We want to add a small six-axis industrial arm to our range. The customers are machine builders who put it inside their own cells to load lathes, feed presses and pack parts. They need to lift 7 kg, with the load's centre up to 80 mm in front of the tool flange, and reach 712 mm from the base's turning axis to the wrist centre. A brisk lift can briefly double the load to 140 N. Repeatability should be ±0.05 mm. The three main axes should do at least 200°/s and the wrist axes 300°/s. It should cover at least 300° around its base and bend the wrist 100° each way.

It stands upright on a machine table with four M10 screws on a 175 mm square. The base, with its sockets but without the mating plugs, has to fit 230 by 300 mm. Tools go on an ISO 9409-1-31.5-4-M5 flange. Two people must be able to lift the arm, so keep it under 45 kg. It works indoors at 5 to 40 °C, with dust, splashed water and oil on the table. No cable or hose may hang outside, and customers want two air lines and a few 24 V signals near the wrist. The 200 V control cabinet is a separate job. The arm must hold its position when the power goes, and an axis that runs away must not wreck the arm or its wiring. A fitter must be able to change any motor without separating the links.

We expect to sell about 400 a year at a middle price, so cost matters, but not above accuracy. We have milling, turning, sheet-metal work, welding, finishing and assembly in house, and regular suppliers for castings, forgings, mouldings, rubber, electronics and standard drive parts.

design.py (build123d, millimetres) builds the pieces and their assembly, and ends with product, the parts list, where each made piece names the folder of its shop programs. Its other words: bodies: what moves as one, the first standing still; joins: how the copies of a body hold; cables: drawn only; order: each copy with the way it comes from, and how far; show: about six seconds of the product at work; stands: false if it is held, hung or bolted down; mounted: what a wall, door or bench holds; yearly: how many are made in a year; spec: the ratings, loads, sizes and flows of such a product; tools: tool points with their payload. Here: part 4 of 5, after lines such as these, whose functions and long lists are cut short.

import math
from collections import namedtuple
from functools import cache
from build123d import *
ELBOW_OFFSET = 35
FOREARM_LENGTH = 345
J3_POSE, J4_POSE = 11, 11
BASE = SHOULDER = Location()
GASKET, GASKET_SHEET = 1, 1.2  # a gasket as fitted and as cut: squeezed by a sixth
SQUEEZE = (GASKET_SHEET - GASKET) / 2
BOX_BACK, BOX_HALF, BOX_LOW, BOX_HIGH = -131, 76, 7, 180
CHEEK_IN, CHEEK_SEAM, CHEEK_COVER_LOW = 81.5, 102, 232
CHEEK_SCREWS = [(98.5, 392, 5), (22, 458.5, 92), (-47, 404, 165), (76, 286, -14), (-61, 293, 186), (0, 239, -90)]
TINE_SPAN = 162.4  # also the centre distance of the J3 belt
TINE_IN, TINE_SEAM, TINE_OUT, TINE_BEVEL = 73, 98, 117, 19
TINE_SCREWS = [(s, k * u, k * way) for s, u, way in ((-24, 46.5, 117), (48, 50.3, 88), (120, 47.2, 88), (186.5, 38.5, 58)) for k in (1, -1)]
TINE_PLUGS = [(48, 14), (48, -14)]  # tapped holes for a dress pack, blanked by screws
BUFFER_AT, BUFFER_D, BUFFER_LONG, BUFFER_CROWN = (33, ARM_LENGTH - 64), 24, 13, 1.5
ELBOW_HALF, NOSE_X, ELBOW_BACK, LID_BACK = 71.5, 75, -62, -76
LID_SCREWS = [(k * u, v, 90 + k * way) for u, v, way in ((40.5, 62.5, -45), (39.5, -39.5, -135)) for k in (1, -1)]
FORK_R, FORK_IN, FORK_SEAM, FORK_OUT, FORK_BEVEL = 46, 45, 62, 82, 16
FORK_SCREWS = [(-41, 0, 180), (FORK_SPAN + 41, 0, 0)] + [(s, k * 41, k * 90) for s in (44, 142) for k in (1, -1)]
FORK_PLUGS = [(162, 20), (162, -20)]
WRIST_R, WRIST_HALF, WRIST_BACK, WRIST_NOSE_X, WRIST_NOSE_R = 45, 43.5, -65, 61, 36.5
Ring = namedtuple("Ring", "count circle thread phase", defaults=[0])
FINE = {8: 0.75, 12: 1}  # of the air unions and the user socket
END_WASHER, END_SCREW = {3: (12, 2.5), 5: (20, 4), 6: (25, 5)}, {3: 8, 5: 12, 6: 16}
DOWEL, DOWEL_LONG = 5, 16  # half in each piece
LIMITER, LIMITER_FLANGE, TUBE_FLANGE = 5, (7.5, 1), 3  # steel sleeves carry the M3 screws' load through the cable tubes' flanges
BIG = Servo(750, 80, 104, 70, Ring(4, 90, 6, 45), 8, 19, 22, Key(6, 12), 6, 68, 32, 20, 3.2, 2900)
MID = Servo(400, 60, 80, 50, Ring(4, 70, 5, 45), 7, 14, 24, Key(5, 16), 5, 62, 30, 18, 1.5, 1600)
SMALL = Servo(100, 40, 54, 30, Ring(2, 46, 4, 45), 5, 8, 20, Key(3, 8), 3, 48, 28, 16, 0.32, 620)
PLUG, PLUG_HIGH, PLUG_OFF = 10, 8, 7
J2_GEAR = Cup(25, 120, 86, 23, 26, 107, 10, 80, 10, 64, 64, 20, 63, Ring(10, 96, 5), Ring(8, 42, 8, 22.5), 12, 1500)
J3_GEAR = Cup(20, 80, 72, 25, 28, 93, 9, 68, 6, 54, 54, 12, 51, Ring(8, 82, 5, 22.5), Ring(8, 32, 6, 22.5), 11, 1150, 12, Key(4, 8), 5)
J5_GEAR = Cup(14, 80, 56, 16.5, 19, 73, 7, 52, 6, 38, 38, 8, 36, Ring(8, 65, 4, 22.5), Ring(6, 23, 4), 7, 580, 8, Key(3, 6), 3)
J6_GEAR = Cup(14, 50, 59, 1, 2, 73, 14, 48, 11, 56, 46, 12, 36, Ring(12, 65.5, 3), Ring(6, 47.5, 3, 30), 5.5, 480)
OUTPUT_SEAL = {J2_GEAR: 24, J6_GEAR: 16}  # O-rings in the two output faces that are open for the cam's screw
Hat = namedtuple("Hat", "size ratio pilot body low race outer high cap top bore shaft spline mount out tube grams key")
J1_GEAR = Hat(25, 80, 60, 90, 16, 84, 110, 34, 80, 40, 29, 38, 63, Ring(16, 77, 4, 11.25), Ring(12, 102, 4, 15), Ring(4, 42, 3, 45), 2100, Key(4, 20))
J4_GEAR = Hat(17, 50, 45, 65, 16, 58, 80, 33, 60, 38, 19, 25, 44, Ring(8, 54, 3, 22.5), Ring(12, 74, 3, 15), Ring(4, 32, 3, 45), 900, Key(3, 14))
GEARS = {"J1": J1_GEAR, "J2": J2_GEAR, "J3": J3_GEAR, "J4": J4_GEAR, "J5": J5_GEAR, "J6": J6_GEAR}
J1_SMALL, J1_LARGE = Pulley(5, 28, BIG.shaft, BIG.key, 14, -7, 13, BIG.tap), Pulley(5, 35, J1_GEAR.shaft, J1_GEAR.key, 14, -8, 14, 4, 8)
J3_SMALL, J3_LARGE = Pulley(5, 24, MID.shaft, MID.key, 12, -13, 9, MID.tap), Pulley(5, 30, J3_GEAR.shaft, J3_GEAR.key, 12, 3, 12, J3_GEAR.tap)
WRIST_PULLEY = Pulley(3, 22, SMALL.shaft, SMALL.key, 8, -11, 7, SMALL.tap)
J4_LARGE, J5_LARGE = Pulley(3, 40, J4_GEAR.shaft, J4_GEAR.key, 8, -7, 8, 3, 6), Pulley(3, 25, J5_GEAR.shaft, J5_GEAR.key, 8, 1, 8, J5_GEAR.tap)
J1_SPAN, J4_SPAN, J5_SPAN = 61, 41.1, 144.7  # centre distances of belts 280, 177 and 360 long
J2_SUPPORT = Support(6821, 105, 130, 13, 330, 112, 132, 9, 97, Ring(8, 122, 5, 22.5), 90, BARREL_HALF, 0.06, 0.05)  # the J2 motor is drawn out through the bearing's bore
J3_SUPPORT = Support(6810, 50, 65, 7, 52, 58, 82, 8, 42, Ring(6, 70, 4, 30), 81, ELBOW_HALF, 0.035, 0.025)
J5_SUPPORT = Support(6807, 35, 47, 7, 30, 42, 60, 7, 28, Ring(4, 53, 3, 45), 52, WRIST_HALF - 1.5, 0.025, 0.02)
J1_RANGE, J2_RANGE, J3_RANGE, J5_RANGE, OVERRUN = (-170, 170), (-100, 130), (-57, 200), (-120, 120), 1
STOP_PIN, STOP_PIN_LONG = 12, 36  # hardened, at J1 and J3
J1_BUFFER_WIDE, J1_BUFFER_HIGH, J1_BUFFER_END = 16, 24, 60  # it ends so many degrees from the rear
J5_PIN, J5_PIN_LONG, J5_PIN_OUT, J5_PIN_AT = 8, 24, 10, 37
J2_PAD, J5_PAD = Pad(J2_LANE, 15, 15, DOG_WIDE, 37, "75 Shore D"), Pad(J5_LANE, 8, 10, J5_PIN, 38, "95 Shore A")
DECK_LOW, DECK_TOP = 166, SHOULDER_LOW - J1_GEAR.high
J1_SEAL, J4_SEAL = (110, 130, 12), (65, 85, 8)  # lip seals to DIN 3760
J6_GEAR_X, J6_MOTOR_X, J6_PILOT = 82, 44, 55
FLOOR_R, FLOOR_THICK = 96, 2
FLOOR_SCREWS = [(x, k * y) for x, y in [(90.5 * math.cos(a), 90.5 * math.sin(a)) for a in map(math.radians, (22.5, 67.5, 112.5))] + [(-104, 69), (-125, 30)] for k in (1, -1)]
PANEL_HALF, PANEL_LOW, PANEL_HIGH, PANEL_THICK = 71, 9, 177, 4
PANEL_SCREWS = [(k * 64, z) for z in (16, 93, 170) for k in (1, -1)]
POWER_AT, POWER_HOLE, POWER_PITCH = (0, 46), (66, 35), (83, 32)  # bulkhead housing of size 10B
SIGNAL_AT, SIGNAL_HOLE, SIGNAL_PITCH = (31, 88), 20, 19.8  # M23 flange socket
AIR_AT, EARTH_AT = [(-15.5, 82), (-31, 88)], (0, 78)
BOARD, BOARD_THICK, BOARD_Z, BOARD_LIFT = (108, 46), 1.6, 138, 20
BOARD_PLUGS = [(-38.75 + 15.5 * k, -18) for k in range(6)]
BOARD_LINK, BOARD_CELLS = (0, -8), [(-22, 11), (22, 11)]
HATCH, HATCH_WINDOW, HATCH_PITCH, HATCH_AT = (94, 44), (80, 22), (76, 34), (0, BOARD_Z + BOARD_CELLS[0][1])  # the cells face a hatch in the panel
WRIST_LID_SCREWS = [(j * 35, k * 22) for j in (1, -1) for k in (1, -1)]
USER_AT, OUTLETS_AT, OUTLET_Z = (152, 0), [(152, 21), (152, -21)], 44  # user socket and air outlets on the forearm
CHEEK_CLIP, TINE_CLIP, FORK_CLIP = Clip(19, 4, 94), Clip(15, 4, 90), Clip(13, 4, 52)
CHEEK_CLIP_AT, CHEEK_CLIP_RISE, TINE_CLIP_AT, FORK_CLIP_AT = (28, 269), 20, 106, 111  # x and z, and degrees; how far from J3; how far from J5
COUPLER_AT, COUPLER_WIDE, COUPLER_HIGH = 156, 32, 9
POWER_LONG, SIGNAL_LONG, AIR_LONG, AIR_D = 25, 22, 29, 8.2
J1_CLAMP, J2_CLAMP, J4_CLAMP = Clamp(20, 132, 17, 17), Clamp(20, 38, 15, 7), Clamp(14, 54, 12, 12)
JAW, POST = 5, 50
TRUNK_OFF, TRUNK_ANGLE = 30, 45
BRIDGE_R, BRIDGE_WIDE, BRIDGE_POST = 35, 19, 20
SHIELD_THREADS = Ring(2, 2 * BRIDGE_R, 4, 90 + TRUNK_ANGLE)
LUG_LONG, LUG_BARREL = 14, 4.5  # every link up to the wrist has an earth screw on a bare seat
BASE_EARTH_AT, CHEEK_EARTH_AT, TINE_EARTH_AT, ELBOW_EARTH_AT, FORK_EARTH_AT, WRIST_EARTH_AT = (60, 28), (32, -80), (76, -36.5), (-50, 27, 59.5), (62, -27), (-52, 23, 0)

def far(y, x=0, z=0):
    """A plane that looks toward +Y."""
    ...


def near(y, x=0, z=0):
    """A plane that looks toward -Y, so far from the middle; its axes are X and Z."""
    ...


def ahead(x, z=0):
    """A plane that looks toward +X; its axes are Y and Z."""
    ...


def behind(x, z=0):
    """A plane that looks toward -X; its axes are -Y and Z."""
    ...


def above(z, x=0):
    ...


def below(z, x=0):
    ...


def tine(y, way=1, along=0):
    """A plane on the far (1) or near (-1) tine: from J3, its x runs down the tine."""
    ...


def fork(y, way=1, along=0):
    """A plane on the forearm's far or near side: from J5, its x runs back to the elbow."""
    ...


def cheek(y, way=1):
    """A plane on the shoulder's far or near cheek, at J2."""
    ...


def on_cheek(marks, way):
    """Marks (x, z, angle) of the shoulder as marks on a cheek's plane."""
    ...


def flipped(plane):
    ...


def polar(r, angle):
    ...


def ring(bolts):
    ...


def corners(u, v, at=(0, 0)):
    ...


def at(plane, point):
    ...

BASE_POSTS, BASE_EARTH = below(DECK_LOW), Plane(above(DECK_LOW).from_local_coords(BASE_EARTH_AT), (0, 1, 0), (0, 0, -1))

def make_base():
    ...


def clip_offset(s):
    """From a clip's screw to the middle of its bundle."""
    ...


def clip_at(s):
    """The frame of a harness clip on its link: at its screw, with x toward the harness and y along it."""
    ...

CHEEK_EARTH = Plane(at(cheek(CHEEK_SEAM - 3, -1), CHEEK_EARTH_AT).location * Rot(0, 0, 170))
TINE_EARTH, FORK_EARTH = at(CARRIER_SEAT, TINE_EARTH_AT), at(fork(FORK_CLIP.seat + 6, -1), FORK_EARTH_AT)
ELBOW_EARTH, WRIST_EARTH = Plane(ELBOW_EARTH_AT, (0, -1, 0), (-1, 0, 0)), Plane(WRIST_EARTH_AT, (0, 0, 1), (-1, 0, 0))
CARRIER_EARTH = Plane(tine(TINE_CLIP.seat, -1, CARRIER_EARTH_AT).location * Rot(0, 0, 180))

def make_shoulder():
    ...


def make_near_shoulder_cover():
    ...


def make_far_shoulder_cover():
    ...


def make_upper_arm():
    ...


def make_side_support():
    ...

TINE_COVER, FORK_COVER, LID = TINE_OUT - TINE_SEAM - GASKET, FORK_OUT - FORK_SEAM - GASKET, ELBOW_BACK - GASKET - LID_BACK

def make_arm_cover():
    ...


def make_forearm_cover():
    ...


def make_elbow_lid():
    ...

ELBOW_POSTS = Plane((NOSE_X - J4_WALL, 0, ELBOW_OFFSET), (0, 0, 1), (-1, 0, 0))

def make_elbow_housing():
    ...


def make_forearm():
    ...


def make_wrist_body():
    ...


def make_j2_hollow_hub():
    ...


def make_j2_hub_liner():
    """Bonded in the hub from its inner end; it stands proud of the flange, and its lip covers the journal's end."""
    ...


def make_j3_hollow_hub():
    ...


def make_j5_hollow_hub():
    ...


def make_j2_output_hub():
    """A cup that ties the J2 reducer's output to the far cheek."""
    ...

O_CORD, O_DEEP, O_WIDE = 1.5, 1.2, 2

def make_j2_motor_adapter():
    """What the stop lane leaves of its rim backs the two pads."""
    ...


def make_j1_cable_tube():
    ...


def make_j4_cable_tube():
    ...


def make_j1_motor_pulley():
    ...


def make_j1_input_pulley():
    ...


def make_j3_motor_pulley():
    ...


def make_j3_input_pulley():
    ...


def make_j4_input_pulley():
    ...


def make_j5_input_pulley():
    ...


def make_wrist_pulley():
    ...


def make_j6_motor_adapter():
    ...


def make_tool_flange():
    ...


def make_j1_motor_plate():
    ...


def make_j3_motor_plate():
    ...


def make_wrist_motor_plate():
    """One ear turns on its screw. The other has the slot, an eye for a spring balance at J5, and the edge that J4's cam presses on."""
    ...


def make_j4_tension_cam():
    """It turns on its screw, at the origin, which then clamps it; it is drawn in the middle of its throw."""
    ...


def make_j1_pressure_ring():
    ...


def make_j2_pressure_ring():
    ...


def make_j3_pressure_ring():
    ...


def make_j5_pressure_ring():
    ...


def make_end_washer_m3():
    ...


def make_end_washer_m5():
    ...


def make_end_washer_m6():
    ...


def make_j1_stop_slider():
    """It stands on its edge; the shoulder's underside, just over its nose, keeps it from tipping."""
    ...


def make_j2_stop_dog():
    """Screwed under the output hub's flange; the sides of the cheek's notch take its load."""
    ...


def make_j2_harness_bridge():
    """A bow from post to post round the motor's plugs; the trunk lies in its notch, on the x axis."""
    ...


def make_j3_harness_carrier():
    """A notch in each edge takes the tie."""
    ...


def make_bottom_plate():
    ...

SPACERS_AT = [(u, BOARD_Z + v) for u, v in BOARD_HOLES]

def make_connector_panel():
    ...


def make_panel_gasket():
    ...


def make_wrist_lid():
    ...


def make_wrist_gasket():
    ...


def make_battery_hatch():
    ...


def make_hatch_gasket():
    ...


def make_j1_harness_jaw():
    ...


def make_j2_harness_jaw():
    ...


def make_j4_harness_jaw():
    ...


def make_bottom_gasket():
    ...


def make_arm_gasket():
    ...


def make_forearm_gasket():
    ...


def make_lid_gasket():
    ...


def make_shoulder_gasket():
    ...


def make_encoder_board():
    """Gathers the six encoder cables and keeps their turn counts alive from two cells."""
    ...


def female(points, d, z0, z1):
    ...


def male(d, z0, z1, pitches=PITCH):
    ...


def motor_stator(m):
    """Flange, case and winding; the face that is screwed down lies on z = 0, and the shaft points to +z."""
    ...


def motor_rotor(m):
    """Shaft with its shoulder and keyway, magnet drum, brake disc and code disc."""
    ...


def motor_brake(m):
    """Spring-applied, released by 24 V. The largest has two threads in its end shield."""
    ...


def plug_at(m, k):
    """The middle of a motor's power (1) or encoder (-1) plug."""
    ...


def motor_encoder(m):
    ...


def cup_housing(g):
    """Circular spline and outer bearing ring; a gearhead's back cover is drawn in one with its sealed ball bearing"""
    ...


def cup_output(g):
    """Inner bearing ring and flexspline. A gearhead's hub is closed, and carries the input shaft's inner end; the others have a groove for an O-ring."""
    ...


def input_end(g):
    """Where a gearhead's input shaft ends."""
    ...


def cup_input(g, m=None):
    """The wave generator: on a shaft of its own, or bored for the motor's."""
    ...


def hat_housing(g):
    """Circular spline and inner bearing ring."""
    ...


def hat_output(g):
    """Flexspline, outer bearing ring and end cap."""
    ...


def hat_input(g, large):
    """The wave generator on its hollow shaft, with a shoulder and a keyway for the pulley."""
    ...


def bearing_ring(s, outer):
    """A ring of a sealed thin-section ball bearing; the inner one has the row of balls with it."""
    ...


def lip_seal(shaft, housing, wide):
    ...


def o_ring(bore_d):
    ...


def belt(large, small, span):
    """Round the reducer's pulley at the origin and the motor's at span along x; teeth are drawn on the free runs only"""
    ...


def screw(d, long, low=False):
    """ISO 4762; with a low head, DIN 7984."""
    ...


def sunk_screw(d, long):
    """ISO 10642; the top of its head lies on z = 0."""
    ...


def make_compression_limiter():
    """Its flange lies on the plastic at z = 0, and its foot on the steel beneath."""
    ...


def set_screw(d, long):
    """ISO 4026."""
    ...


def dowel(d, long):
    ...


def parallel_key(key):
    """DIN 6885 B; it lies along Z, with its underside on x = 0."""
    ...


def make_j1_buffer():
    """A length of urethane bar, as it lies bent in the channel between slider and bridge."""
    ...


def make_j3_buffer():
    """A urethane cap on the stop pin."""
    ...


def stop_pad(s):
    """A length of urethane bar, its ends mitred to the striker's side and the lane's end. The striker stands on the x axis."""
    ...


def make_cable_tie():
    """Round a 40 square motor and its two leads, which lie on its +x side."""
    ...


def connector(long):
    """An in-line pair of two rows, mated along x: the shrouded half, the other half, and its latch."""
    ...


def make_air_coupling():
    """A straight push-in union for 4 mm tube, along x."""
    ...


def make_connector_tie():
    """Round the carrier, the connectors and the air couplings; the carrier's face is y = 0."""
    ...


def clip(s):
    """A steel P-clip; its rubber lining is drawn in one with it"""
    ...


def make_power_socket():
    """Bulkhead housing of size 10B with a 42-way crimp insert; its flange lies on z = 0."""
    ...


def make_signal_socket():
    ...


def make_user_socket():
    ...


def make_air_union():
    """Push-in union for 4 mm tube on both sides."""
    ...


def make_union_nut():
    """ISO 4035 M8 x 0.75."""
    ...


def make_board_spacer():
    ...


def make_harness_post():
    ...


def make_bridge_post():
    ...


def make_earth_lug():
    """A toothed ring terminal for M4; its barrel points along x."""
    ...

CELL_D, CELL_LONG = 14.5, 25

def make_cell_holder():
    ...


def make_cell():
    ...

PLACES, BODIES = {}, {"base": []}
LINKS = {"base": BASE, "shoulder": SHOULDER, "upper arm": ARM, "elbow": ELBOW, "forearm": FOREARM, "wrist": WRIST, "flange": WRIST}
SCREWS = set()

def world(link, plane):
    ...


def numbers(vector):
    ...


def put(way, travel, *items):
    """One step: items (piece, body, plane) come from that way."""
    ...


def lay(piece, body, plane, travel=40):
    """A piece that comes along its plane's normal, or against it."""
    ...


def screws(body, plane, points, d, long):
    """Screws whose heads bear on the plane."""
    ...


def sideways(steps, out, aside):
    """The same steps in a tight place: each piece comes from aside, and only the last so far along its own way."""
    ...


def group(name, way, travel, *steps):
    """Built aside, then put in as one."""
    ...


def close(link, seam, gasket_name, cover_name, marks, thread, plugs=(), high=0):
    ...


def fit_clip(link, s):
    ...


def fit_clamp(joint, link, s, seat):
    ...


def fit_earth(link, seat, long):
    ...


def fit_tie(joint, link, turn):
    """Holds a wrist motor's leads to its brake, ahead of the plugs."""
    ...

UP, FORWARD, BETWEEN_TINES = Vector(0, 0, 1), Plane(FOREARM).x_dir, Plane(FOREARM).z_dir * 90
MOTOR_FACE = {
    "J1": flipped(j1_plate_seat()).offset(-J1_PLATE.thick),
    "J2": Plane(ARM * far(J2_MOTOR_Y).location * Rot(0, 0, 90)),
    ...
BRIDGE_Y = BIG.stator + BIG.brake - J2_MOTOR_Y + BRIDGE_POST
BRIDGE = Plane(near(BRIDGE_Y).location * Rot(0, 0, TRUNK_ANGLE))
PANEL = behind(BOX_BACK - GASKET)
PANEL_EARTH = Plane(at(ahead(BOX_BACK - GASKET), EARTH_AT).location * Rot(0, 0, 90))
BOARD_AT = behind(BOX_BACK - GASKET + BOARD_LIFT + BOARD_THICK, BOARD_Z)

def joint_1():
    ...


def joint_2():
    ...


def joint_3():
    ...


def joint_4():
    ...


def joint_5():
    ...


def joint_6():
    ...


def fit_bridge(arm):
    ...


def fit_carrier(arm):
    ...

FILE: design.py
def electrics():
    outside, inside, parts, arm = PANEL.offset(PANEL_THICK), ahead(BOX_BACK - GASKET), BOARD_AT.offset(BOARD_THICK), "upper arm"
    steps = fit_bridge(arm) + fit_carrier(arm) + fit_clip("shoulder", CHEEK_CLIP) + fit_clip(arm, TINE_CLIP) + fit_clip("forearm", FORK_CLIP)
    steps += fit_tie("J4", "elbow", 0) + fit_tie("J6", "wrist", 180)
    steps += fit_earth(arm, TINE_EARTH, 8) + fit_earth("elbow", ELBOW_EARTH, 8) + fit_earth("forearm", FORK_EARTH, 8)
    steps += sideways(fit_earth("wrist", WRIST_EARTH, 8), 24, BETWEEN_TINES)
    steps += fit_clamp("J1", "base", J1_CLAMP, BASE_POSTS) + fit_clamp("J4", "elbow", J4_CLAMP, world("elbow", ELBOW_POSTS))
    steps += fit_earth("base", BASE_EARTH, 8) + fit_earth("shoulder", CHEEK_EARTH, 8) + lay("Panel gasket", "base", behind(BOX_BACK + SQUEEZE))
    steps += group("panel", PANEL.z_dir, 60, put(None, 0, ("Connector panel", "base", PANEL)),
                   lay("Power socket", "base", at(outside, POWER_AT)), screws("base", outside.offset(4), corners(*POWER_PITCH, POWER_AT), 4, 8),
                   lay("Signal socket", "base", at(outside, SIGNAL_AT)), screws("base", outside.offset(3), corners(SIGNAL_PITCH, SIGNAL_PITCH, SIGNAL_AT), 3, 6),
                   put(outside.z_dir, 30, *(("Air union", "base", at(outside, p)) for p in AIR_AT)), put(inside.z_dir, 20, *(("Union nut", "base", at(flipped(PANEL), (u, -v))) for u, v in AIR_AT)),
                   fit_earth("base", PANEL_EARTH, 5),
                   put(inside.z_dir, 20, *(("Board spacer", "base", at(inside, p)) for p in SPACERS_AT)),
                   group("board", inside.z_dir, 40, put(None, 0, ("Encoder board", "base", BOARD_AT)), put(parts.z_dir, 30, *(("Cell holder", "base", at(parts, p)) for p in BOARD_CELLS))),
                   screws("base", inside.offset(BOARD_LIFT + BOARD_THICK), SPACERS_AT, 3, 6))
    steps += screws("base", outside, PANEL_SCREWS, 4, 12) + put(parts.z_dir, 40, *(("Lithium cell", "base", at(parts.offset(CELL_D / 2 + 1), p)) for p in BOARD_CELLS))
    hatch = at(outside, HATCH_AT)
    return steps + lay("Hatch gasket", "base", hatch.offset(-SQUEEZE)) + lay("Battery hatch", "base", hatch.offset(GASKET)) + screws("base", hatch.offset(GASKET + 2), corners(*HATCH_PITCH), 3, 6)


def covers():
    steps = lay("Bottom gasket", "base", below(BOX_LOW + SQUEEZE)) + lay("Bottom plate", "base", below(BOX_LOW - GASKET))
    steps += screws("base", below(BOX_LOW - GASKET - FLOOR_THICK), FLOOR_SCREWS, 3, 8)
    for way, name in ((-1, "Near"), (1, "Far")):
        seam = cheek(CHEEK_SEAM, way)
        steps += put(seam.z_dir, 40, ("Shoulder gasket", "shoulder", seam.offset(-SQUEEZE) if way < 0 else flipped(seam.offset(GASKET + SQUEEZE)))) + put(seam.z_dir, 60, (f"{name} shoulder cover", "shoulder", Plane(SHOULDER)))
        steps += screws("shoulder", seam.offset(GASKET + 4), on_cheek(CHEEK_SCREWS, way), 4, 12)
        steps += close("upper arm", world("upper arm", tine(TINE_SEAM, way)), "Arm gasket", "Arm cover", TINE_SCREWS, 4, TINE_PLUGS, TINE_COVER)
        steps += close("forearm", world("forearm", fork(FORK_SEAM, way)), "Forearm gasket", "Forearm cover", FORK_SCREWS, 3, FORK_PLUGS, FORK_COVER)
    back = world("wrist", behind(WRIST_BACK))
    lid = lay("Wrist gasket", "wrist", back.offset(-SQUEEZE)) + lay("Wrist lid", "wrist", back.offset(GASKET)) + screws("wrist", back.offset(GASKET + 2), WRIST_LID_SCREWS, 3, 8)
    steps += sideways(lid, 10, BETWEEN_TINES)
    return steps + close("elbow", world("elbow", behind(ELBOW_BACK)), "Lid gasket", "Elbow lid", LID_SCREWS, 3)


ORDER = joint_1() + joint_2() + joint_3() + joint_4() + joint_5() + joint_6() + electrics() + covers()


def copies(name, piece):
    return [place * piece for place in PLACES[name]]


# ================================================================ harness
# A cable is a bundle of ETFE cores in a braid; the contacts go into their plugs after it is threaded through the two cable tubes.
# The leads to the panel are 150 longer than they are drawn, so that it can be laid aside
# The cables are laid round the earth cores, and wear a greased PTFE sleeve where they move. They are gripped on both sides of every joint, with slack between:
#   J1  jaws in the base, a loop round the shoulder's bowl, the cheek's clip
#   J2  the cheek's clip, a bow under the cover, a quarter turn into the lined hub, the bridge's jaws along the axis. The cables lie loose in their sleeve here,
#       laid one turn to the left, so that none lies inside the bend all the way; from end to end of the range they twist 80 degrees each way and bend to radius 35
#   J3  the carrier's clip, a bow in the tine and a loop in the elbow, the elbow's jaws
#   J4  the elbow's jaws, a loop under the J5 motor, the forearm's clip
#   J5  the forearm's clip, a bow in the tine, the tie on the J6 motor


def mark(link, *point):
    return link, (LINKS[link] * Pos(*point)).position


def bends(marks, radius):
    """Stations (link, point, direction, number of the mark) along straight runs that are joined by arcs."""
    ways = [(b[1] - a[1]).normalized() for a, b in zip(marks, marks[1:])]
    stations = [(*marks[0], ways[0], 0)]
    for k, ((link, corner), before, after) in enumerate(zip(marks[1:], ways, ways[1:]), 1):
        half = math.radians(before.get_angle(after)) / 2
        if half < 0.01:
            stations.append((link, corner, before, k))
        else:
            reach, middle = radius * math.tan(half), corner + (after - before).normalized() * radius * (1 / math.cos(half) - 1)
            stations += [(link, corner - before * reach, before, k), (link, middle, (before + after).normalized(), k), (link, corner + after * reach, after, k)]
    return stations + [(*marks[-1], ways[-1], len(marks) - 1)]


def in_clip(link, s, on=0):
    """The middle of a clip, or so far along its y."""
    return link, world(link, clip_at(s)).from_local_coords(clip_offset(s) + (0, on, 0))


def in_tine(y, along, across=0):
    return mark("upper arm", *tine(y, -1).from_local_coords((along, across)))


def in_bridge(out):
    """On the trunk's line through J2's jaws, so far out from their inner face."""
    return mark("upper arm", *BRIDGE.from_local_coords((TRUNK_OFF, 0, out)))


TINE_RUN, FORK_RUN = (s.seat + clip_offset(s).Z for s in (TINE_CLIP, FORK_CLIP))
FORK_CLIP_X, WRIST_RUN, ON_MOTOR = FOREARM_LENGTH - FORK_CLIP_AT, 67, SMALL.square / 2 + 2
BOW_R, TURN_R, LOOP_RUN, LAY = 56, 40, 118.3, -1.6  # J2's loop: its bends, how far out it runs, and the degrees by which its cables wind in each mm
# The trunk from the base to the cheek's clip; from there to J2's jaws; and from the carrier's clip to the forearm's.
LOWER = bends([mark("base", 0, 0, 116), mark("base", 0, 0, 138), mark("shoulder", 0, 0, 222), mark("shoulder", 0, 0, 246), mark("shoulder", -52, 18, 243), mark("shoulder", -24, 72, 243), mark("shoulder", 52, 66, 246),
               in_clip("shoulder", CHEEK_CLIP, 26.5), in_clip("shoulder", CHEEK_CLIP)], 21.5)
BOW = [in_clip("shoulder", CHEEK_CLIP), in_clip("shoulder", CHEEK_CLIP, -36), mark("shoulder", -33, -113, 325), mark("shoulder", -15, -LOOP_RUN, 378), in_bridge(LOOP_RUN - BRIDGE_Y)]
LOOP = bends(BOW, BOW_R)[:-1] + bends(BOW[-2:] + [in_bridge(0)], TURN_R)[1:]
UPPER = bends([in_clip("upper arm", TINE_CLIP), in_tine(TINE_RUN, 100), in_tine(TINE_RUN, 92), in_tine(TINE_RUN, 42, 34), in_tine(TINE_RUN, 0),
               mark("elbow", 0, -38, 0), mark("elbow", -46, -37, ELBOW_OFFSET), mark("elbow", -46, 0, ELBOW_OFFSET), mark("elbow", 4, 0, ELBOW_OFFSET), mark("forearm", 118, 0, 0), mark("forearm", 130, 0, 0),
               mark("forearm", 168, 0, -31), mark("forearm", FORK_CLIP_X, 0, -31), mark("forearm", FORK_CLIP_X, -FORK_RUN, -31), in_clip("forearm", FORK_CLIP, -6)], 18.3)
AT_J4, AT_JAWS, TO_END = 4, 8, 99  # the marks at which cables leave the upper trunk, or close up
# Places in the trunk: round the earth cores lie four and nine cables up to J2, nine above the connectors, and seven from the elbow on.
INNER, OUTER, NINE, SEVEN = ring(Ring(4, 6.6, 0, 45)), ring(Ring(9, 15, 0)), ring(Ring(9, 11.8, 0, -80)), ring(Ring(7, 9.3, 0, -80))
CORE, GROOVE, THREE = (0, 0), polar(8.6, -20), ring(Ring(3, 2.9, 0, 60))
# Behind J2's jaws the cables fan out into a band of two layers, which passes between motor and hub and climbs the waist: its heading, each layer's y, and its places from the rear.
BAND_ANGLE, BAND_PITCH = 113, 4.3
BAND = {55.7: [OUTER[1], OUTER[2], OUTER[3], INNER[1], OUTER[4], OUTER[5]], 51.4: [OUTER[0], INNER[0], INNER[3], CORE, INNER[2], OUTER[6]]}


def cable(d, finish, stations):
    return {"d": d, "finish": finish, "through": [[link, numbers(point), numbers(way)] for link, point, way, _ in stations]}


def along(trunk, places, leaves=TO_END):
    """A cable's stations in a trunk; of two places, the second holds from the elbow's jaws on."""
    across, run = Vector(0, 1, 0), []
    for (link, point, way, k), (_, _, before, _) in zip(trunk, trunk[:1] + trunk):
        if before.get_angle(way) > 0.01:
            across = across.rotate(Axis((0, 0, 0), before.cross(way)), before.get_angle(way))
        u, v = places[-1 if k >= AT_JAWS else 0]
        if k <= leaves:
            run.append((link, point + across.cross(way) * u + across * v, way, k))
    return run


def laid(run):
    """Carries a cable on from the cheek's clip through J2's loop, wound round the trunk's middle."""
    offset, stations = run[-1][1] - LOOP[0][1], []
    rates = [0] + [LAY] * (len(LOOP) - 2) + [0]
    for (_, last, before, _), (link, point, way, k), rate_before, rate in zip(LOOP, LOOP[1:], rates, rates[1:]):
        if before.get_angle(way) > 0.01:
            offset = offset.rotate(Axis((0, 0, 0), before.cross(way)), before.get_angle(way))
        offset = offset.rotate(Axis((0, 0, 0), way), (point - last).length * (rate_before + rate) / 2)
        stations.append((link, point + offset, (way + way.cross(offset) * math.radians(rate)).normalized(), k))
    return run + stations


def branch(d, run, lead, end):
    """From the last station so far straight on, then off to a unit."""
    link, last, way, _ = run[-1]
    return run + bends([(link, last), (end[0][0], last + way * lead)] + end, 3.05 * d)[1:]


def riser(d, start, place):
    """From a terminal in the base round the J1 motor, and up the lower trunk."""
    run = along(LOWER, [place])
    foot, (_, side, z) = run[0][1], start[-1][1]
    return bends(start + [mark("base", foot.X, side, z), mark("base", foot.X, foot.Y, z), ("base", foot)], 3.05 * d)[:-1] + run


def climber(d, start, place, far_up, end):
    """From the base through J2 and so far up the band, then off to a unit."""
    y, layer = next(item for item in BAND.items() if place in item[1])
    band = Plane(near(y, *polar(TRUNK_OFF, TRUNK_ANGLE)).location * Rot(0, 0, BAND_ANGLE))
    marks = [mark("upper arm", *band.from_local_coords((up, (2.5 - layer.index(place)) * BAND_PITCH))) for up in (26, far_up)]
    return branch(d, laid(riser(d, start, place)), BRIDGE_Y - y, marks + end)


def into_coupler(long, across, high, side, back=0):
    """Where a cable enters a connector from below (1) or above (-1), or so far off it."""
    return in_tine(TINE_CLIP.seat + high, COUPLER_AT + side * (long / 2 + back), across)


def from_clip(d, run, lead, end):
    """The upper half of a cable, which begins at the end of these marks on the carrier."""
    link, first, way, _ = run[0]
    return bends(end[::-1] + [(link, first - way * lead), (link, first)], 3.05 * d)[:-1] + run


INNER_X, RUN_X, SOCKET_X = BOX_BACK - GASKET - PANEL_THICK + 9, -107, BOARD_AT.origin.X - BOARD_THICK - 2.5


def from_panel(y, z, side):
    return [mark("base", INNER_X + 0.5, y, z), mark("base", RUN_X, y, z), mark("base", RUN_X, side * 54, z)]


def from_board(k, z):
    y = -BOARD_PLUGS[k][0]
    return [mark("base", SOCKET_X, y, BOARD_Z - BOARD[1] / 2), mark("base", SOCKET_X, y, z), mark("base", SOCKET_X, -math.copysign(54, y), z)]


def plug(joint, link, m, k, way, back=0):
    """On a face of a motor's plug, or so far off it; way is in the motor's frame."""
    way = Vector(way)
    return link, MOTOR_FACE[joint].from_local_coords(plug_at(m, k) + way * (back + (PLUG_HIGH if way.Z else PLUG) / 2))


def to_lug(link, seat, back=0):
    """The mouth of an earth lug, or so far off it."""
    return link, world(link, seat).from_local_coords((LUG_LONG + back, 0, LUG_BARREL / 2))


def harness():
    power, signal, air, user, earth = "orange rubber", "green rubber", "blue plastic", "grey rubber", "yellow rubber"
    arm, rear, lines = "upper arm", (0, 0, -1), []

    def coupled(finish, start, place, entry, upper):
        """Both halves of a cable that is parted on the carrier."""
        lines.append(cable(4, finish, climber(4, start, place, 120, [into_coupler(*entry, 1, 9), into_coupler(*entry, 1)])))
        lines.append(cable(4, finish, from_clip(4, upper, 12, [into_coupler(*entry, -1, 10), into_coupler(*entry, -1)])))

    def to_forearm(finish, start, place, entry, k, lead, end):
        """k is the cable's place among the seven."""
        coupled(finish, start, place, entry, branch(4, along(UPPER, [NINE[k], SEVEN[k]]), lead, end))

    def to_wrist(z):
        return [mark("forearm", 262, -WRIST_RUN, 25 + z), mark("forearm", 305, -WRIST_RUN, z - 20), mark("forearm", FOREARM_LENGTH, -WRIST_RUN, z)]

    motor_feed, encoder_feed = lambda j: from_panel(9 * j - 38, 26 + 5 * j, -1), lambda j: from_board((2, 3, 1, 4, 0, 5)[j - 1], (0, 60, 64, 68, 76, 72)[j - 1])
    for k, finish, start in ((1, power, motor_feed), (-1, signal, encoder_feed)):
        d, (j2, j3, j4, j5, j6), entries = 4.5 if k > 0 else 4, LOWER_PLACES[k], ENTRIES[k]
        j2_plug, j3_plug = (lambda back=0: plug("J2", arm, BIG, k, (1, 0, 0), back)), (lambda back=0: plug("J3", arm, MID, k, (1, 0, 0), back))
        lines.append(cable(d, finish, branch(d, laid(riser(d, start(2), j2)), 14.5, [mark(arm, 22 - 2 * k, 14.5 - BRIDGE_Y, -22.5), j2_plug(17.5), j2_plug()])))
        lines.append(cable(d, finish, climber(d, start(3), j3, 75, [j3_plug(25), j3_plug()])))
        under = ELBOW_OFFSET - J4_SPAN - ON_MOTOR
        j4_plug, j6_plug = (lambda back=0: plug("J4", "elbow", SMALL, k, (1, 0, 0), back)), (lambda back=0: plug("J6", "wrist", SMALL, k, (-1, 0, 0), back))
        coupled(finish, start(4), j4, entries[0], branch(4, along(UPPER, [NINE[4 * k]], AT_J4), 46, [mark("elbow", 4 + 3 * k, -34, under - 5), mark("elbow", -6, k * PLUG_OFF, under), j4_plug(ON_MOTOR - PLUG / 2), j4_plug()]))
        j5_plug, over = lambda back=0: plug("J5", "forearm", SMALL, k, rear, back), k * PLUG_OFF + 26
        to_forearm(finish, start(5), j5, entries[1], J5_PLACES[k], over - 6, [mark("forearm", FOREARM_LENGTH - J5_SPAN, -WRIST_RUN - 2.5 * k, over), j5_plug(19 + 2.5 * k), j5_plug()])
        to_forearm(finish, start(6), j6, entries[2], J6_PLACES[k], 19 + 4 * k, to_wrist(4 * k) + [mark("wrist", 0, -ON_MOTOR, k * PLUG_OFF), j6_plug(ON_MOTOR - PLUG / 2), j6_plug()])
    outlets = [(air, from_panel(-u, z, -1), place) for (u, z), place in zip(AIR_AT, OUTLETS_AT)] + [(user, from_panel(-SIGNAL_AT[0], SIGNAL_AT[1] - 3, 1), USER_AT)]
    for (finish, start, (x, y)), (place, k), entry in zip(outlets, OUTLET_PLACES, OUTLET_ENTRIES):
        to_forearm(finish, start, place, entry, k, 19, [mark("forearm", 195, y / 4 - 32, 22.6), mark("forearm", x, y, 22.6), mark("forearm", x, y, OUTLET_Z - 9)])
    j1, j1_y = lambda k, back=0: plug("J1", "base", BIG, k, (1, 0, 0), back), -BOARD_PLUGS[2][0]
    lines.append(cable(4.5, power, bends([mark("base", INNER_X + 1, -PLUG_OFF, 40), mark("base", RUN_X, -PLUG_OFF, 40), j1(1, 41), j1(1)], 13.7)))
    lines.append(cable(4, signal, bends([mark("base", SOCKET_X, j1_y, BOARD_Z - BOARD[1] / 2), mark("base", SOCKET_X, j1_y, 90), j1(-1, 48), j1(-1)], 12.2)))
    link_z, y, z = BOARD_Z + BOARD_LINK[1], -SIGNAL_AT[0], SIGNAL_AT[1] + 3
    lines.append(cable(3, signal, bends([mark("base", SOCKET_X + 2, 0, link_z), mark("base", -127, 0, link_z), mark("base", -127, 0, 112), mark("base", RUN_X, 0, 98), mark("base", RUN_X, y, z), mark("base", INNER_X, y, z)], 9.2)))
    over = to_lug("base", PANEL_EARTH, 12)
    lines.append(cable(2.5, earth, bends([mark("base", INNER_X + 1, 0, 57), mark("base", -112, 0, 57), mark("base", -112, 0, over[1].Z), over, to_lug("base", PANEL_EARTH)], 8)))
    climb, lug = from_panel(24, 55, 1) + [mark("base", -80, 60, 55), mark("base", -40, 60, 94)], lambda link, seat, back: [to_lug(link, seat, back), to_lug(link, seat)]
    round_cap = [mark("wrist", 0, -ON_MOTOR, 0), mark("wrist", -40, -ON_MOTOR, 0), mark("wrist", -50, -ON_MOTOR, 26)]
    on_carrier = lambda k, leaves=TO_END: from_clip(2.5, along(UPPER, [THREE[k]], leaves), 7.5, lug(arm, CARRIER_EARTH, 4))
    cores = [bends(from_panel(24, 45, 1) + [mark("base", BASE_EARTH_AT[0], 54, 45)] + lug("base", BASE_EARTH, 12), 8),
             branch(2.5, riser(2.5, from_panel(24, 50, 1), GROOVE), 14, lug("shoulder", CHEEK_EARTH, 26)),
             climber(2.5, climb, CORE, 122, lug(arm, TINE_EARTH, 80)),
             branch(2.5, on_carrier(2, AT_JAWS), 21, [mark("elbow", 25, 0, ELBOW_EARTH_AT[2])] + lug("elbow", ELBOW_EARTH, 13)),
             branch(2.5, on_carrier(1), -FORK_EARTH_AT[1] - 6, lug("forearm", FORK_EARTH, 10)),
             branch(2.5, on_carrier(0), 19, to_wrist(0) + round_cap + lug("wrist", WRIST_EARTH, 12))]
    return lines + [cable(2.5, earth, stations) for stations in cores]


# Who lies where: the power (1) and encoder (-1) leads of J2 to J6 in the lower trunk; those of J5 and J6 among the seven; air and user lines in both.
LOWER_PLACES = {1: (OUTER[8], INNER[0], OUTER[5], OUTER[6], OUTER[4]), -1: (OUTER[7], INNER[3], OUTER[0], INNER[2], OUTER[2])}
J5_PLACES, J6_PLACES, OUTLET_PLACES = {1: 3, -1: 2}, {1: -3, -1: -2}, [(OUTER[3], -1), (INNER[1], 1), (OUTER[1], 0)]
# Where those of J4 to J6, the air and the user lines enter their connectors: its length, across the carrier, and above it.
ENTRIES = {1: [(POWER_LONG, v, high) for v, high in ((18, 3), (25, 3), (9, 6.5))], -1: [(SIGNAL_LONG, v, high) for v, high in ((-22, 3), (-7, 6.5), (-14, 3))]}
OUTLET_ENTRIES = [(AIR_LONG, k * AIR_D / 2, COUPLER_HIGH + AIR_D / 2) for k in (-1, 1)] + [(SIGNAL_LONG, -18, 6.5)]


if __name__ == "__main__":
    assembly = Compound(children=[
        *copies("Base", make_base()),  # Base
        *copies("J1 lip seal", lip_seal(*J1_SEAL)),  # J1 lip seal
        *copies("J1 buffer", make_j1_buffer()),  # J1 buffer
        *copies("J1 stop slider", make_j1_stop_slider()),  # J1 stop slider
        *copies("Stop pin", dowel(STOP_PIN, STOP_PIN_LONG)),  # Stop pin
        *copies("Shoulder", make_shoulder()),  # Shoulder
        *copies("J1 reducer housing", hat_housing(J1_GEAR)),  # J1 reducer housing
        *copies("J1 reducer output", hat_output(J1_GEAR)),  # J1 reducer output
        *copies("J1 wave generator", hat_input(J1_GEAR, J1_LARGE)),  # J1 wave generator
        *copies("J1 cable tube", make_j1_cable_tube()),  # J1 cable tube
        *copies("Compression limiter", make_compression_limiter()),  # Compression limiter
        *copies("J1 pressure ring", make_j1_pressure_ring()),  # J1 pressure ring
        *copies("J1 input pulley", make_j1_input_pulley()),  # J1 input pulley
        *copies("Motor 750 W stator", motor_stator(BIG)),  # Motor 750 W stator
        *copies("Motor 750 W rotor", motor_rotor(BIG)),  # Motor 750 W rotor
        *copies("Motor 750 W brake", motor_brake(BIG)),  # Motor 750 W brake
        *copies("Motor 750 W encoder", motor_encoder(BIG)),  # Motor 750 W encoder
        *copies("J1 motor plate", make_j1_motor_plate()),  # J1 motor plate
        *copies("J1 motor pulley", make_j1_motor_pulley()),  # J1 motor pulley
        *copies("J1 belt", belt(J1_LARGE, J1_SMALL, J1_SPAN)),  # J1 belt
        *copies("Upper arm", make_upper_arm()),  # Upper arm
        *copies("J2 motor adapter", make_j2_motor_adapter()),  # J2 motor adapter
        *copies("J2 O-ring", o_ring(J2_GEAR.pilot)),  # J2 O-ring
        *copies("Bearing 6821 outer ring", bearing_ring(J2_SUPPORT, True)),  # Bearing 6821 outer ring
        *copies("Bearing 6821 inner ring", bearing_ring(J2_SUPPORT, False)),  # Bearing 6821 inner ring
        *copies("J2 hollow hub", make_j2_hollow_hub()),  # J2 hollow hub
        *copies("J2 hub liner", make_j2_hub_liner()),  # J2 hub liner
        *copies("J2 reducer housing", cup_housing(J2_GEAR)),  # J2 reducer housing
        *copies("J2 reducer output", cup_output(J2_GEAR)),  # J2 reducer output
        *copies("J2 wave generator", cup_input(J2_GEAR, BIG)),  # J2 wave generator
        *copies("J2 output hub", make_j2_output_hub()),  # J2 output hub
        *copies("J2 output O-ring", o_ring(OUTPUT_SEAL[J2_GEAR])),  # J2 output O-ring
        *copies("J2 pressure ring", make_j2_pressure_ring()),  # J2 pressure ring
        *copies("J2 stop dog", make_j2_stop_dog()),  # J2 stop dog
        *copies("J2 stop pad", stop_pad(J2_PAD)),  # J2 stop pad
        *copies("J3 reducer housing", cup_housing(J3_GEAR)),  # J3 reducer housing
        *copies("J3 reducer output", cup_output(J3_GEAR)),  # J3 reducer output
        *copies("J3 wave generator", cup_input(J3_GEAR)),  # J3 wave generator
        *copies("J3 input pulley", make_j3_input_pulley()),  # J3 input pulley
        *copies("Motor 400 W stator", motor_stator(MID)),  # Motor 400 W stator
        *copies("Motor 400 W rotor", motor_rotor(MID)),  # Motor 400 W rotor
        *copies("Motor 400 W brake", motor_brake(MID)),  # Motor 400 W brake
        *copies("Motor 400 W encoder", motor_encoder(MID)),  # Motor 400 W encoder
        *copies("J3 motor plate", make_j3_motor_plate()),  # J3 motor plate
        *copies("J3 motor pulley", make_j3_motor_pulley()),  # J3 motor pulley
        *copies("J3 belt", belt(J3_LARGE, J3_SMALL, TINE_SPAN)),  # J3 belt
        *copies("J3 buffer", make_j3_buffer()),  # J3 buffer
        *copies("Elbow housing", make_elbow_housing()),  # Elbow housing

        *copies("J3 pressure ring", make_j3_pressure_ring()),  # J3 pressure ring
        *copies("Bearing 6810 outer ring", bearing_ring(J3_SUPPORT, True)),  # Bearing 6810 outer ring
        *copies("Bearing 6810 inner ring", bearing_ring(J3_SUPPORT, False)),  # Bearing 6810 inner ring
        *copies("Dowel", dowel(DOWEL, DOWEL_LONG)),  # Dowel
        *copies("Side support", make_side_support()),  # Side support
        *copies("J3 hollow hub", make_j3_hollow_hub()),  # J3 hollow hub
        *copies("Forearm", make_forearm()),  # Forearm
        *copies("J4 reducer housing", hat_housing(J4_GEAR)),  # J4 reducer housing
        *copies("J4 reducer output", hat_output(J4_GEAR)),  # J4 reducer output
        *copies("J4 wave generator", hat_input(J4_GEAR, J4_LARGE)),  # J4 wave generator
        *copies("J4 cable tube", make_j4_cable_tube()),  # J4 cable tube
        *copies("J4 input pulley", make_j4_input_pulley()),  # J4 input pulley
        *copies("J4 lip seal", lip_seal(*J4_SEAL)),  # J4 lip seal
        *copies("User socket", make_user_socket()),  # User socket
        *copies("Air union", make_air_union()),  # Air union
        *copies("Motor 100 W stator", motor_stator(SMALL)),  # Motor 100 W stator
        *copies("Motor 100 W rotor", motor_rotor(SMALL)),  # Motor 100 W rotor
        *copies("Motor 100 W brake", motor_brake(SMALL)),  # Motor 100 W brake
        *copies("Motor 100 W encoder", motor_encoder(SMALL)),  # Motor 100 W encoder
        *copies("Wrist motor plate", make_wrist_motor_plate()),  # Wrist motor plate
        *copies("Wrist pulley", make_wrist_pulley()),  # Wrist pulley
        *copies("J4 belt", belt(J4_LARGE, WRIST_PULLEY, J4_SPAN)),  # J4 belt
        *copies("J4 tension cam", make_j4_tension_cam()),  # J4 tension cam
        *copies("Wrist body", make_wrist_body()),  # Wrist body
        *copies("Bearing 6807 outer ring", bearing_ring(J5_SUPPORT, True)),  # Bearing 6807 outer ring
        *copies("Bearing 6807 inner ring", bearing_ring(J5_SUPPORT, False)),  # Bearing 6807 inner ring
        *copies("Wrist gasket", make_wrist_gasket()),  # Wrist gasket
        *copies("Wrist lid", make_wrist_lid()),  # Wrist lid
        *copies("J5 reducer housing", cup_housing(J5_GEAR)),  # J5 reducer housing
        *copies("J5 reducer output", cup_output(J5_GEAR)),  # J5 reducer output
        *copies("J5 wave generator", cup_input(J5_GEAR)),  # J5 wave generator
        *copies("J5 hollow hub", make_j5_hollow_hub()),  # J5 hollow hub
        *copies("J5 input pulley", make_j5_input_pulley()),  # J5 input pulley
        *copies("J5 pressure ring", make_j5_pressure_ring()),  # J5 pressure ring
        *copies("J5 stop pad", stop_pad(J5_PAD)),  # J5 stop pad
        *copies("J5 stop pin", dowel(J5_PIN, J5_PIN_LONG)),  # J5 stop pin
        *copies("J5 belt", belt(J5_LARGE, WRIST_PULLEY, J5_SPAN)),  # J5 belt
        *copies("J6 motor adapter", make_j6_motor_adapter()),  # J6 motor adapter
        *copies("J6 O-ring", o_ring(J6_GEAR.pilot)),  # J6 O-ring
        *copies("J6 reducer housing", cup_housing(J6_GEAR)),  # J6 reducer housing
        *copies("J6 reducer output", cup_output(J6_GEAR)),  # J6 reducer output
        *copies("J6 wave generator", cup_input(J6_GEAR, SMALL)),  # J6 wave generator
        *copies("J6 output O-ring", o_ring(OUTPUT_SEAL[J6_GEAR])),  # J6 output O-ring
        *copies("Tool flange", make_tool_flange()),  # Tool flange
        *copies("Harness clip 19", clip(CHEEK_CLIP)),  # Harness clip 19
        *copies("Harness clip 15", clip(TINE_CLIP)),  # Harness clip 15
        *copies("Harness clip 13", clip(FORK_CLIP)),  # Harness clip 13
        *copies("Harness post", make_harness_post()),  # Harness post
        *copies("Bridge post", make_bridge_post()),  # Bridge post
        *copies("J2 harness bridge", make_j2_harness_bridge()),  # J2 harness bridge
        *copies("J2 harness jaw", make_j2_harness_jaw()),  # J2 harness jaw
        *copies("J3 harness carrier", make_j3_harness_carrier()),  # J3 harness carrier
        *copies("Harness connector", connector(POWER_LONG)),  # Harness connector
        *copies("Signal connector", connector(SIGNAL_LONG)),  # Signal connector
        *copies("Air coupling", make_air_coupling()),  # Air coupling
        *copies("Connector tie", make_connector_tie()),  # Connector tie
        *copies("Cable tie", make_cable_tie()),  # Cable tie
        *copies("J1 harness jaw", make_j1_harness_jaw()),  # J1 harness jaw
        *copies("J4 harness jaw", make_j4_harness_jaw()),  # J4 harness jaw
        *copies("Earth lug", make_earth_lug()),  # Earth lug
        *copies("Panel gasket", make_panel_gasket()),  # Panel gasket
        *copies("Connector panel", make_connector_panel()),  # Connector panel
        *copies("Power socket", make_power_socket()),  # Power socket
        *copies("Signal socket", make_signal_socket()),  # Signal socket
        *copies("Union nut", make_union_nut()),  # Union nut
        *copies("Board spacer", make_board_spacer()),  # Board spacer
        *copies("Encoder board", make_encoder_board()),  # Encoder board
        *copies("Cell holder", make_cell_holder()),  # Cell holder
        *copies("Lithium cell", make_cell()),  # Lithium cell
        *copies("Hatch gasket", make_hatch_gasket()),  # Hatch gasket
        *copies("Battery hatch", make_battery_hatch()),  # Battery hatch
        *copies("Bottom gasket", make_bottom_gasket()),  # Bottom gasket
        *copies("Bottom plate", make_bottom_plate()),  # Bottom plate
        *copies("Shoulder gasket", make_shoulder_gasket()),  # Shoulder gasket
        *copies("Near shoulder cover", make_near_shoulder_cover()),  # Near shoulder cover
        *copies("Arm gasket", make_arm_gasket()),  # Arm gasket
        *copies("Arm cover", make_arm_cover()),  # Arm cover
        *copies("Forearm gasket", make_forearm_gasket()),  # Forearm gasket
        *copies("Forearm cover", make_forearm_cover()),  # Forearm cover
        *copies("Far shoulder cover", make_far_shoulder_cover()),  # Far shoulder cover
        *copies("Lid gasket", make_lid_gasket()),  # Lid gasket
        *copies("Elbow lid", make_elbow_lid()),  # Elbow lid
        *copies("Key 6x12", parallel_key(BIG.key)),  # Key 6x12
        *copies("Key 5x16", parallel_key(MID.key)),  # Key 5x16
        *copies("Key 3x8", parallel_key(SMALL.key)),  # Key 3x8
        *copies("Key 4x20", parallel_key(J1_GEAR.key)),  # Key 4x20
        *copies("Key 4x8", parallel_key(J3_GEAR.key)),  # Key 4x8
        *copies("Key 3x14", parallel_key(J4_GEAR.key)),  # Key 3x14
        *copies("Key 3x6", parallel_key(J5_GEAR.key)),  # Key 3x6
        *copies("End washer M3", make_end_washer_m3()),  # End washer M3
        *copies("End screw M3", sunk_screw(3, END_SCREW[3])),  # End screw M3
        *copies("End washer M5", make_end_washer_m5()),  # End washer M5
        *copies("End screw M5", sunk_screw(5, END_SCREW[5])),  # End screw M5
        *copies("End washer M6", make_end_washer_m6()),  # End washer M6
        *copies("End screw M6", sunk_screw(6, END_SCREW[6])),  # End screw M6
        *copies("Low screw M5x16", screw(5, 16, low=True)),  # Low screw M5x16
        *copies("Screw M3x6", screw(3, 6)),  # Screw M3x6
        *copies("Screw M3x8", screw(3, 8)),  # Screw M3x8
        *copies("Screw M3x10", screw(3, 10)),  # Screw M3x10
        *copies("Screw M3x12", screw(3, 12)),  # Screw M3x12
        *copies("Screw M3x16", screw(3, 16)),  # Screw M3x16
        *copies("Screw M3x25", screw(3, 25)),  # Screw M3x25
        *copies("Screw M3x30", screw(3, 30)),  # Screw M3x30
        *copies("Screw M4x5", screw(4, 5)),  # Screw M4x5
        *copies("Screw M4x6", screw(4, 6)),  # Screw M4x6
        *copies("Screw M4x8", screw(4, 8)),  # Screw M4x8
        *copies("Screw M4x10", screw(4, 10)),  # Screw M4x10
        *copies("Screw M4x12", screw(4, 12)),  # Screw M4x12
        *copies("Screw M4x14", screw(4, 14)),  # Screw M4x14
        *copies("Screw M4x16", screw(4, 16)),  # Screw M4x16
        *copies("Screw M4x25", screw(4, 25)),  # Screw M4x25
        *copies("Screw M5x12", screw(5, 12)),  # Screw M5x12
        *copies("Screw M5x16", screw(5, 16)),  # Screw M5x16
        *copies("Screw M5x20", screw(5, 20)),  # Screw M5x20
        *copies("Screw M5x30", screw(5, 30)),  # Screw M5x30
        *copies("Screw M6x14", screw(6, 14)),  # Screw M6x14
        *copies("Screw M6x16", screw(6, 16)),  # Screw M6x16
        *copies("Screw M6x20", screw(6, 20)),  # Screw M6x20
        *copies("Screw M8x20", screw(8, 20)),  # Screw M8x20
        *copies("Set screw M3x6", set_screw(3, 6)),  # Set screw M3x6
        *copies("Set screw M4x8", set_screw(4, 8)),  # Set screw M4x8
    ])


# ================================================================ product
WHITE, BLACK = "#ecebef paint", "#1c1c1c paint"
CAST, BAR, PLATE = "aluminium A356", "aluminium 6061-T6", "mild steel S235"
MADE = [(CAST, BLACK, ["Base"]),
        (CAST, WHITE, ["Shoulder", "Upper arm", "Side support", "Elbow housing", "Forearm", "Wrist body", "Near shoulder cover", "Far shoulder cover", "Arm cover", "Forearm cover", "Elbow lid"]),
        (BAR, "aluminium", ["J2 hollow hub", "J3 hollow hub", "J5 hollow hub", "J2 output hub", "J2 motor adapter"]),
        (BAR, "anodised aluminium", ["J1 motor pulley", "J1 input pulley", "J3 motor pulley", "J3 input pulley", "J4 input pulley", "J5 input pulley", "Wrist pulley"]),
        (BAR, "black anodised aluminium", ["J6 motor adapter"]),
        ("steel C45", "blackened steel", ["Tool flange", "J2 stop dog", "J4 tension cam", "J1 pressure ring", "J2 pressure ring", "J3 pressure ring", "J5 pressure ring", "End washer M3", "End washer M5", "End washer M6"]),
        ("wear steel 450 HB", "blackened steel", ["J1 stop slider"]),
        ("acetal (POM)", "white plastic", ["J1 cable tube", "J4 cable tube"]),
        ("phenolic laminate", "#7a4a22 plastic", ["J2 hub liner"]),
        ("aluminium 5052-H32", "aluminium", ["J1 harness jaw", "J2 harness jaw", "J4 harness jaw"]),
        (PLATE, "zinc steel", ["J1 motor plate", "J3 motor plate", "Wrist motor plate", "J2 harness bridge", "J3 harness carrier"]),
        (PLATE, BLACK, ["Bottom plate", "Connector panel", "Battery hatch"]),
        ("aluminium 5052-H32", WHITE, ["Wrist lid"]),
        ("silicone", "#ecebef rubber", ["Shoulder gasket", "Arm gasket", "Forearm gasket", "Lid gasket", "Wrist gasket"]),
        ("rubber NBR", "black rubber", ["Panel gasket", "Hatch gasket", "Bottom gasket"]),
        ("FR4", "green plastic", ["Encoder board"])]


def bought(name, material, finish, grams, **more):
    return {"bought": name, "material": material, "finish": finish, "grams": round(grams, 1), **more}


def pieces():
    table = {name: {"folder": name.lower().replace(" ", "_"), "material": material, "finish": finish} for material, finish, names in MADE for name in names}
    for m in (BIG, MID, SMALL):
        name = f"AC servo motor {m.watts} W 200 V, {m.square} square, 6000 rpm at most, with keyway, shaft seal, 24 V brake of {m.holds} N m and 17-bit multi-turn encoder"
        table[f"Motor {m.watts} W stator"] = bought(name, "steel", "dark grey paint", 0.56 * m.grams)
        table[f"Motor {m.watts} W rotor"] = bought(name, "steel", "steel", 0.18 * m.grams, threads=female([(0, 0)], m.tap, m.reach, m.reach - 2.5 * m.tap))
        shield = -m.stator - m.brake
        table[f"Motor {m.watts} W brake"] = bought(name, "steel", "grey paint", 0.22 * m.grams, threads=female(ring(SHIELD_THREADS), SHIELD_THREADS.thread, shield, shield + 10) if m is BIG else [])
        table[f"Motor {m.watts} W encoder"] = bought(name, "PBT-GF30", "#b02020 plastic", 0.04 * m.grams)
    for joint, g in GEARS.items():
        hat, finish = isinstance(g, Hat), "blackened steel" if g is J6_GEAR else "steel"
        name = f"strain wave reducer size {g.size}, ratio {g.ratio}, {'hollow hat' if hat else 'cup'} type, with sealed crossed roller bearing"
        name += " and a keyed input shaft on two sealed ball bearings" if g.shaft else ""
        fixed = female(ring(g.mount), g.mount.thread, 0, 2.5 * g.mount.thread) if hat else []
        output = female(ring(g.tube), 3, g.top, g.high - 2) if hat else female(ring(g.out), g.out.thread, -g.face, g.deep - g.face)
        end = 0 if hat or not g.shaft else input_end(g)
        shaft = female([(0, 0)], g.tap, end, end - 2.5 * g.tap) if end else []
        table[f"{joint} reducer housing"] = bought(name, "steel", finish, (0.38 if hat else 0.64) * g.grams, threads=fixed)
        table[f"{joint} reducer output"] = bought(name, "steel", finish, (0.45 if hat else 0.23) * g.grams, threads=output)
        table[f"{joint} wave generator"] = bought(name, "steel", "steel", (0.17 if hat else 0.13) * g.grams, threads=shaft)
    for s in (J2_SUPPORT, J3_SUPPORT, J5_SUPPORT):
        for part in ("outer", "inner"):
            table[f"Bearing {s.number} {part} ring"] = bought(f"ball bearing {s.number}-2RS C3, {s.inner} x {s.outer} x {s.wide}", "steel", "steel", s.grams / 2)
    for joint, size, grams in (("J1", "280-5M-12", 14), ("J3", "460-5M-10", 18), ("J4", "177-3M-6", 3), ("J5", "360-3M-6", 6)):
        table[f"{joint} belt"] = bought(f"timing belt HTD {size}", "rubber CR", "black rubber", grams)
    for joint, (shaft, housing, wide), grams in (("J1", J1_SEAL, 70), ("J4", J4_SEAL, 28)):
        table[f"{joint} lip seal"] = bought(f"shaft seal DIN 3760 A {shaft} x {housing} x {wide}", "rubber NBR", "black rubber", grams)
    for joint in ("J2", "J6"):
        table[f"{joint} O-ring"] = {"bought": f"ORING {GEARS[joint].pilot}x{O_CORD}", "material": "rubber NBR"}
        table[f"{joint} output O-ring"] = {"bought": f"ORING {OUTPUT_SEAL[GEARS[joint]]}x{O_CORD}", "material": "rubber NBR"}
    for joint, s, long, grams in (("J2", J2_PAD, 25, 6.5), ("J5", J5_PAD, 20, 1.8)):
        table[f"{joint} stop pad"] = bought(f"urethane bar {s.hardness}, {s.wide} x {s.high}, mitre-cut {long} long", "TPU", "#d9a032 rubber", grams)
    for wide, long in (unit.key for unit in (BIG, MID, SMALL, J1_GEAR, J3_GEAR, J4_GEAR, J5_GEAR)):
        table[f"Key {wide}x{long}"] = bought(f"parallel key DIN 6885 B {wide} x {wide} x {long}", "steel C45", "steel", wide * wide * long * 0.00785)
    for d, long in END_SCREW.items():
        table[f"End screw M{d}"] = {"bought": f"ISO10642 M{d}x{long}", "finish": "zinc steel"}
    for d, long in sorted(SCREWS):
        table[f"Screw M{d}x{long}"] = {"bought": f"ISO4762 M{d}x{long}", "finish": "blackened steel" if (d, long) in ((3, 30), (3, 6)) else "zinc steel"}
    for size in ("M3x6", "M4x8"):
        table[f"Set screw {size}"] = {"bought": f"ISO4026 {size}"}
    for s in (CHEEK_CLIP, TINE_CLIP, FORK_CLIP):
        table[f"Harness clip {s.bore}"] = bought(f"rubber-lined P-clip {s.bore}", "steel", "zinc steel", s.bore * 0.4)
    return table | {
        "Dowel": {"bought": f"ISO2338 {DOWEL}x{DOWEL_LONG}"},
        "Low screw M5x16": bought("low head cap screw DIN 7984 M5 x 16", "steel", "zinc steel", 3.4, threads=male(5, 0, -16)),
        "Compression limiter": bought(f"flanged compression limiter for M3, {LIMITER} x {TUBE_FLANGE}", "steel", "zinc steel", 0.5),
        "J5 stop pin": bought(f"hardened dowel pin with extraction thread ISO 8735 {J5_PIN} x {J5_PIN_LONG}", "bearing steel 100Cr6", "steel", 8.5),
        "Stop pin": bought(f"hardened dowel pin ISO 8734 {STOP_PIN} x {STOP_PIN_LONG}", "bearing steel 100Cr6", "steel", 32),
        "J1 buffer": bought(f"urethane bar 95 Shore A, {J1_BUFFER_WIDE} x {J1_BUFFER_HIGH}, cut 62 long", "TPU", "#d9a032 rubber", 28),
        "J3 buffer": bought(f"urethane bumper cap 95 Shore A, {BUFFER_D} x {BUFFER_LONG}, for a {STOP_PIN} pin", "TPU", "#e4e2e6 plastic", 5.4),
        "Cable tie": bought("cable tie 4.8 x 200, heat-stabilised", "PA6", "black plastic", 1),
        "Connector tie": bought("cable tie 4.8 x 200, heat-stabilised", "PA6", "black plastic", 1),
        "Harness connector": bought("latching wire-to-wire connector, 2 x 9 crimp contacts at 3 mm pitch, 250 V 5 A", "PA6", "black plastic", 9),
        "Signal connector": bought("latching wire-to-wire connector, 2 x 14 crimp contacts at 2 mm pitch, 30 V 2 A", "PA6", "white plastic", 6),
        "Air coupling": bought("straight push-in union for 4 mm tube", "PBT-GF30", "grey plastic", 2),
        "Union nut": {"bought": "ISO4035 M8x0.75"},
        "Power socket": bought("heavy-duty bulkhead connector size 10B, 42 crimp contacts 250 V 10 A and earth", "aluminium", "grey paint", 150),
        "Signal socket": bought("flange connector M23, 26 contacts", "brass", "nickel", 45),
        "User socket": bought("panel connector M12 x 1, 8 contacts 30 V 2 A", "brass", "nickel", 14, threads=male(12, 0, -9, FINE)),
        "Air union": bought("push-in bulkhead union for 4 mm tube, M8 x 0.75", "brass", "nickel", 6, threads=male(8, 0, -9, FINE)),
        "Board spacer": bought(f"hexagon spacer M3 x {BOARD_LIFT}, male and female", "brass", "brass", 4.2, threads=male(3, 0, -3) + female([(0, 0)], 3, BOARD_LIFT, BOARD_LIFT - 6)),
        "Harness post": bought(f"hexagon spacer M4 x {POST}, male and female", "steel", "zinc steel", 16, threads=male(4, 0, -8) + female([(0, 0)], 4, POST, POST - 10)),
        "Bridge post": bought(f"hexagon spacer M4 x {BRIDGE_POST}, male and female", "steel", "zinc steel", 6.5, threads=male(4, 0, -8) + female([(0, 0)], 4, BRIDGE_POST, BRIDGE_POST - 10)),
        "Earth lug": bought("toothed ring terminal M4 for 2.5 mm2", "copper", "tin", 1),
        "Cell holder": bought("board holder for a half-AA cell", "PA6", "black plastic", 3),
        "Lithium cell": bought("primary lithium cell ER14250, 3.6 V 1.2 Ah", "steel", "#6a3aa0 plastic", 9)}


# Joint: the link that carries it, the link that it turns, its axis, range from the pose drawn; motor and its number; rated and peak N m, degrees a second.
# Each torque is the lower of what the motor gives (55% through a hollow reducer, 62% through the others) and the reducer's limit for average or peak torque.
# The ranges are the controller's. Just beyond them lie the stops of J1, J2, J3 and J5; J4 and J6 turn a full circle or more, and have none.
AXES = {"J1": ("base", "shoulder", above(DECK_TOP + 23), J1_RANGE, BIG, 1, 113, 178, 300),
        "J2": ("shoulder", "upper arm", cheek(0), J2_RANGE, BIG, 2, 140, 217, 250),
        "J3": ("upper arm", "elbow", world("elbow", near(0)), [limit - J3_POSE for limit in J3_RANGE], MID, 1, 61, 96, 300),
        "J4": ("elbow", "forearm", world("forearm", ahead(NOSE_X + 23)), (J4_POSE - 180, J4_POSE + 180), SMALL, 1, 16, 44, 375),
        "J5": ("forearm", "wrist", world("wrist", far(0)), J5_RANGE, SMALL, 2, 14, 30, 375),
        "J6": ("wrist", "flange", world("wrist", ahead(J6_GEAR_X)), (-360, 360), SMALL, 3, 9, 23, 600)}
# Belt stages: the motor's pulley, the reducer's pulley, their distance.
BELTS = {"J1": ("J1 motor pulley-1", "J1 input pulley-1", J1_SPAN), "J3": ("J3 motor pulley-1", "J3 input pulley-1", TINE_SPAN),
         "J4": ("Wrist pulley-1", "J4 input pulley-1", J4_SPAN), "J5": ("Wrist pulley-2", "J5 input pulley-1", J5_SPAN)}


def hinge(name, on, moves, plane, **more):
    return {"name": name, "type": "hinge", "on": on, "moves": moves, "at": numbers(plane.origin), "axis": numbers(plane.z_dir), **more}
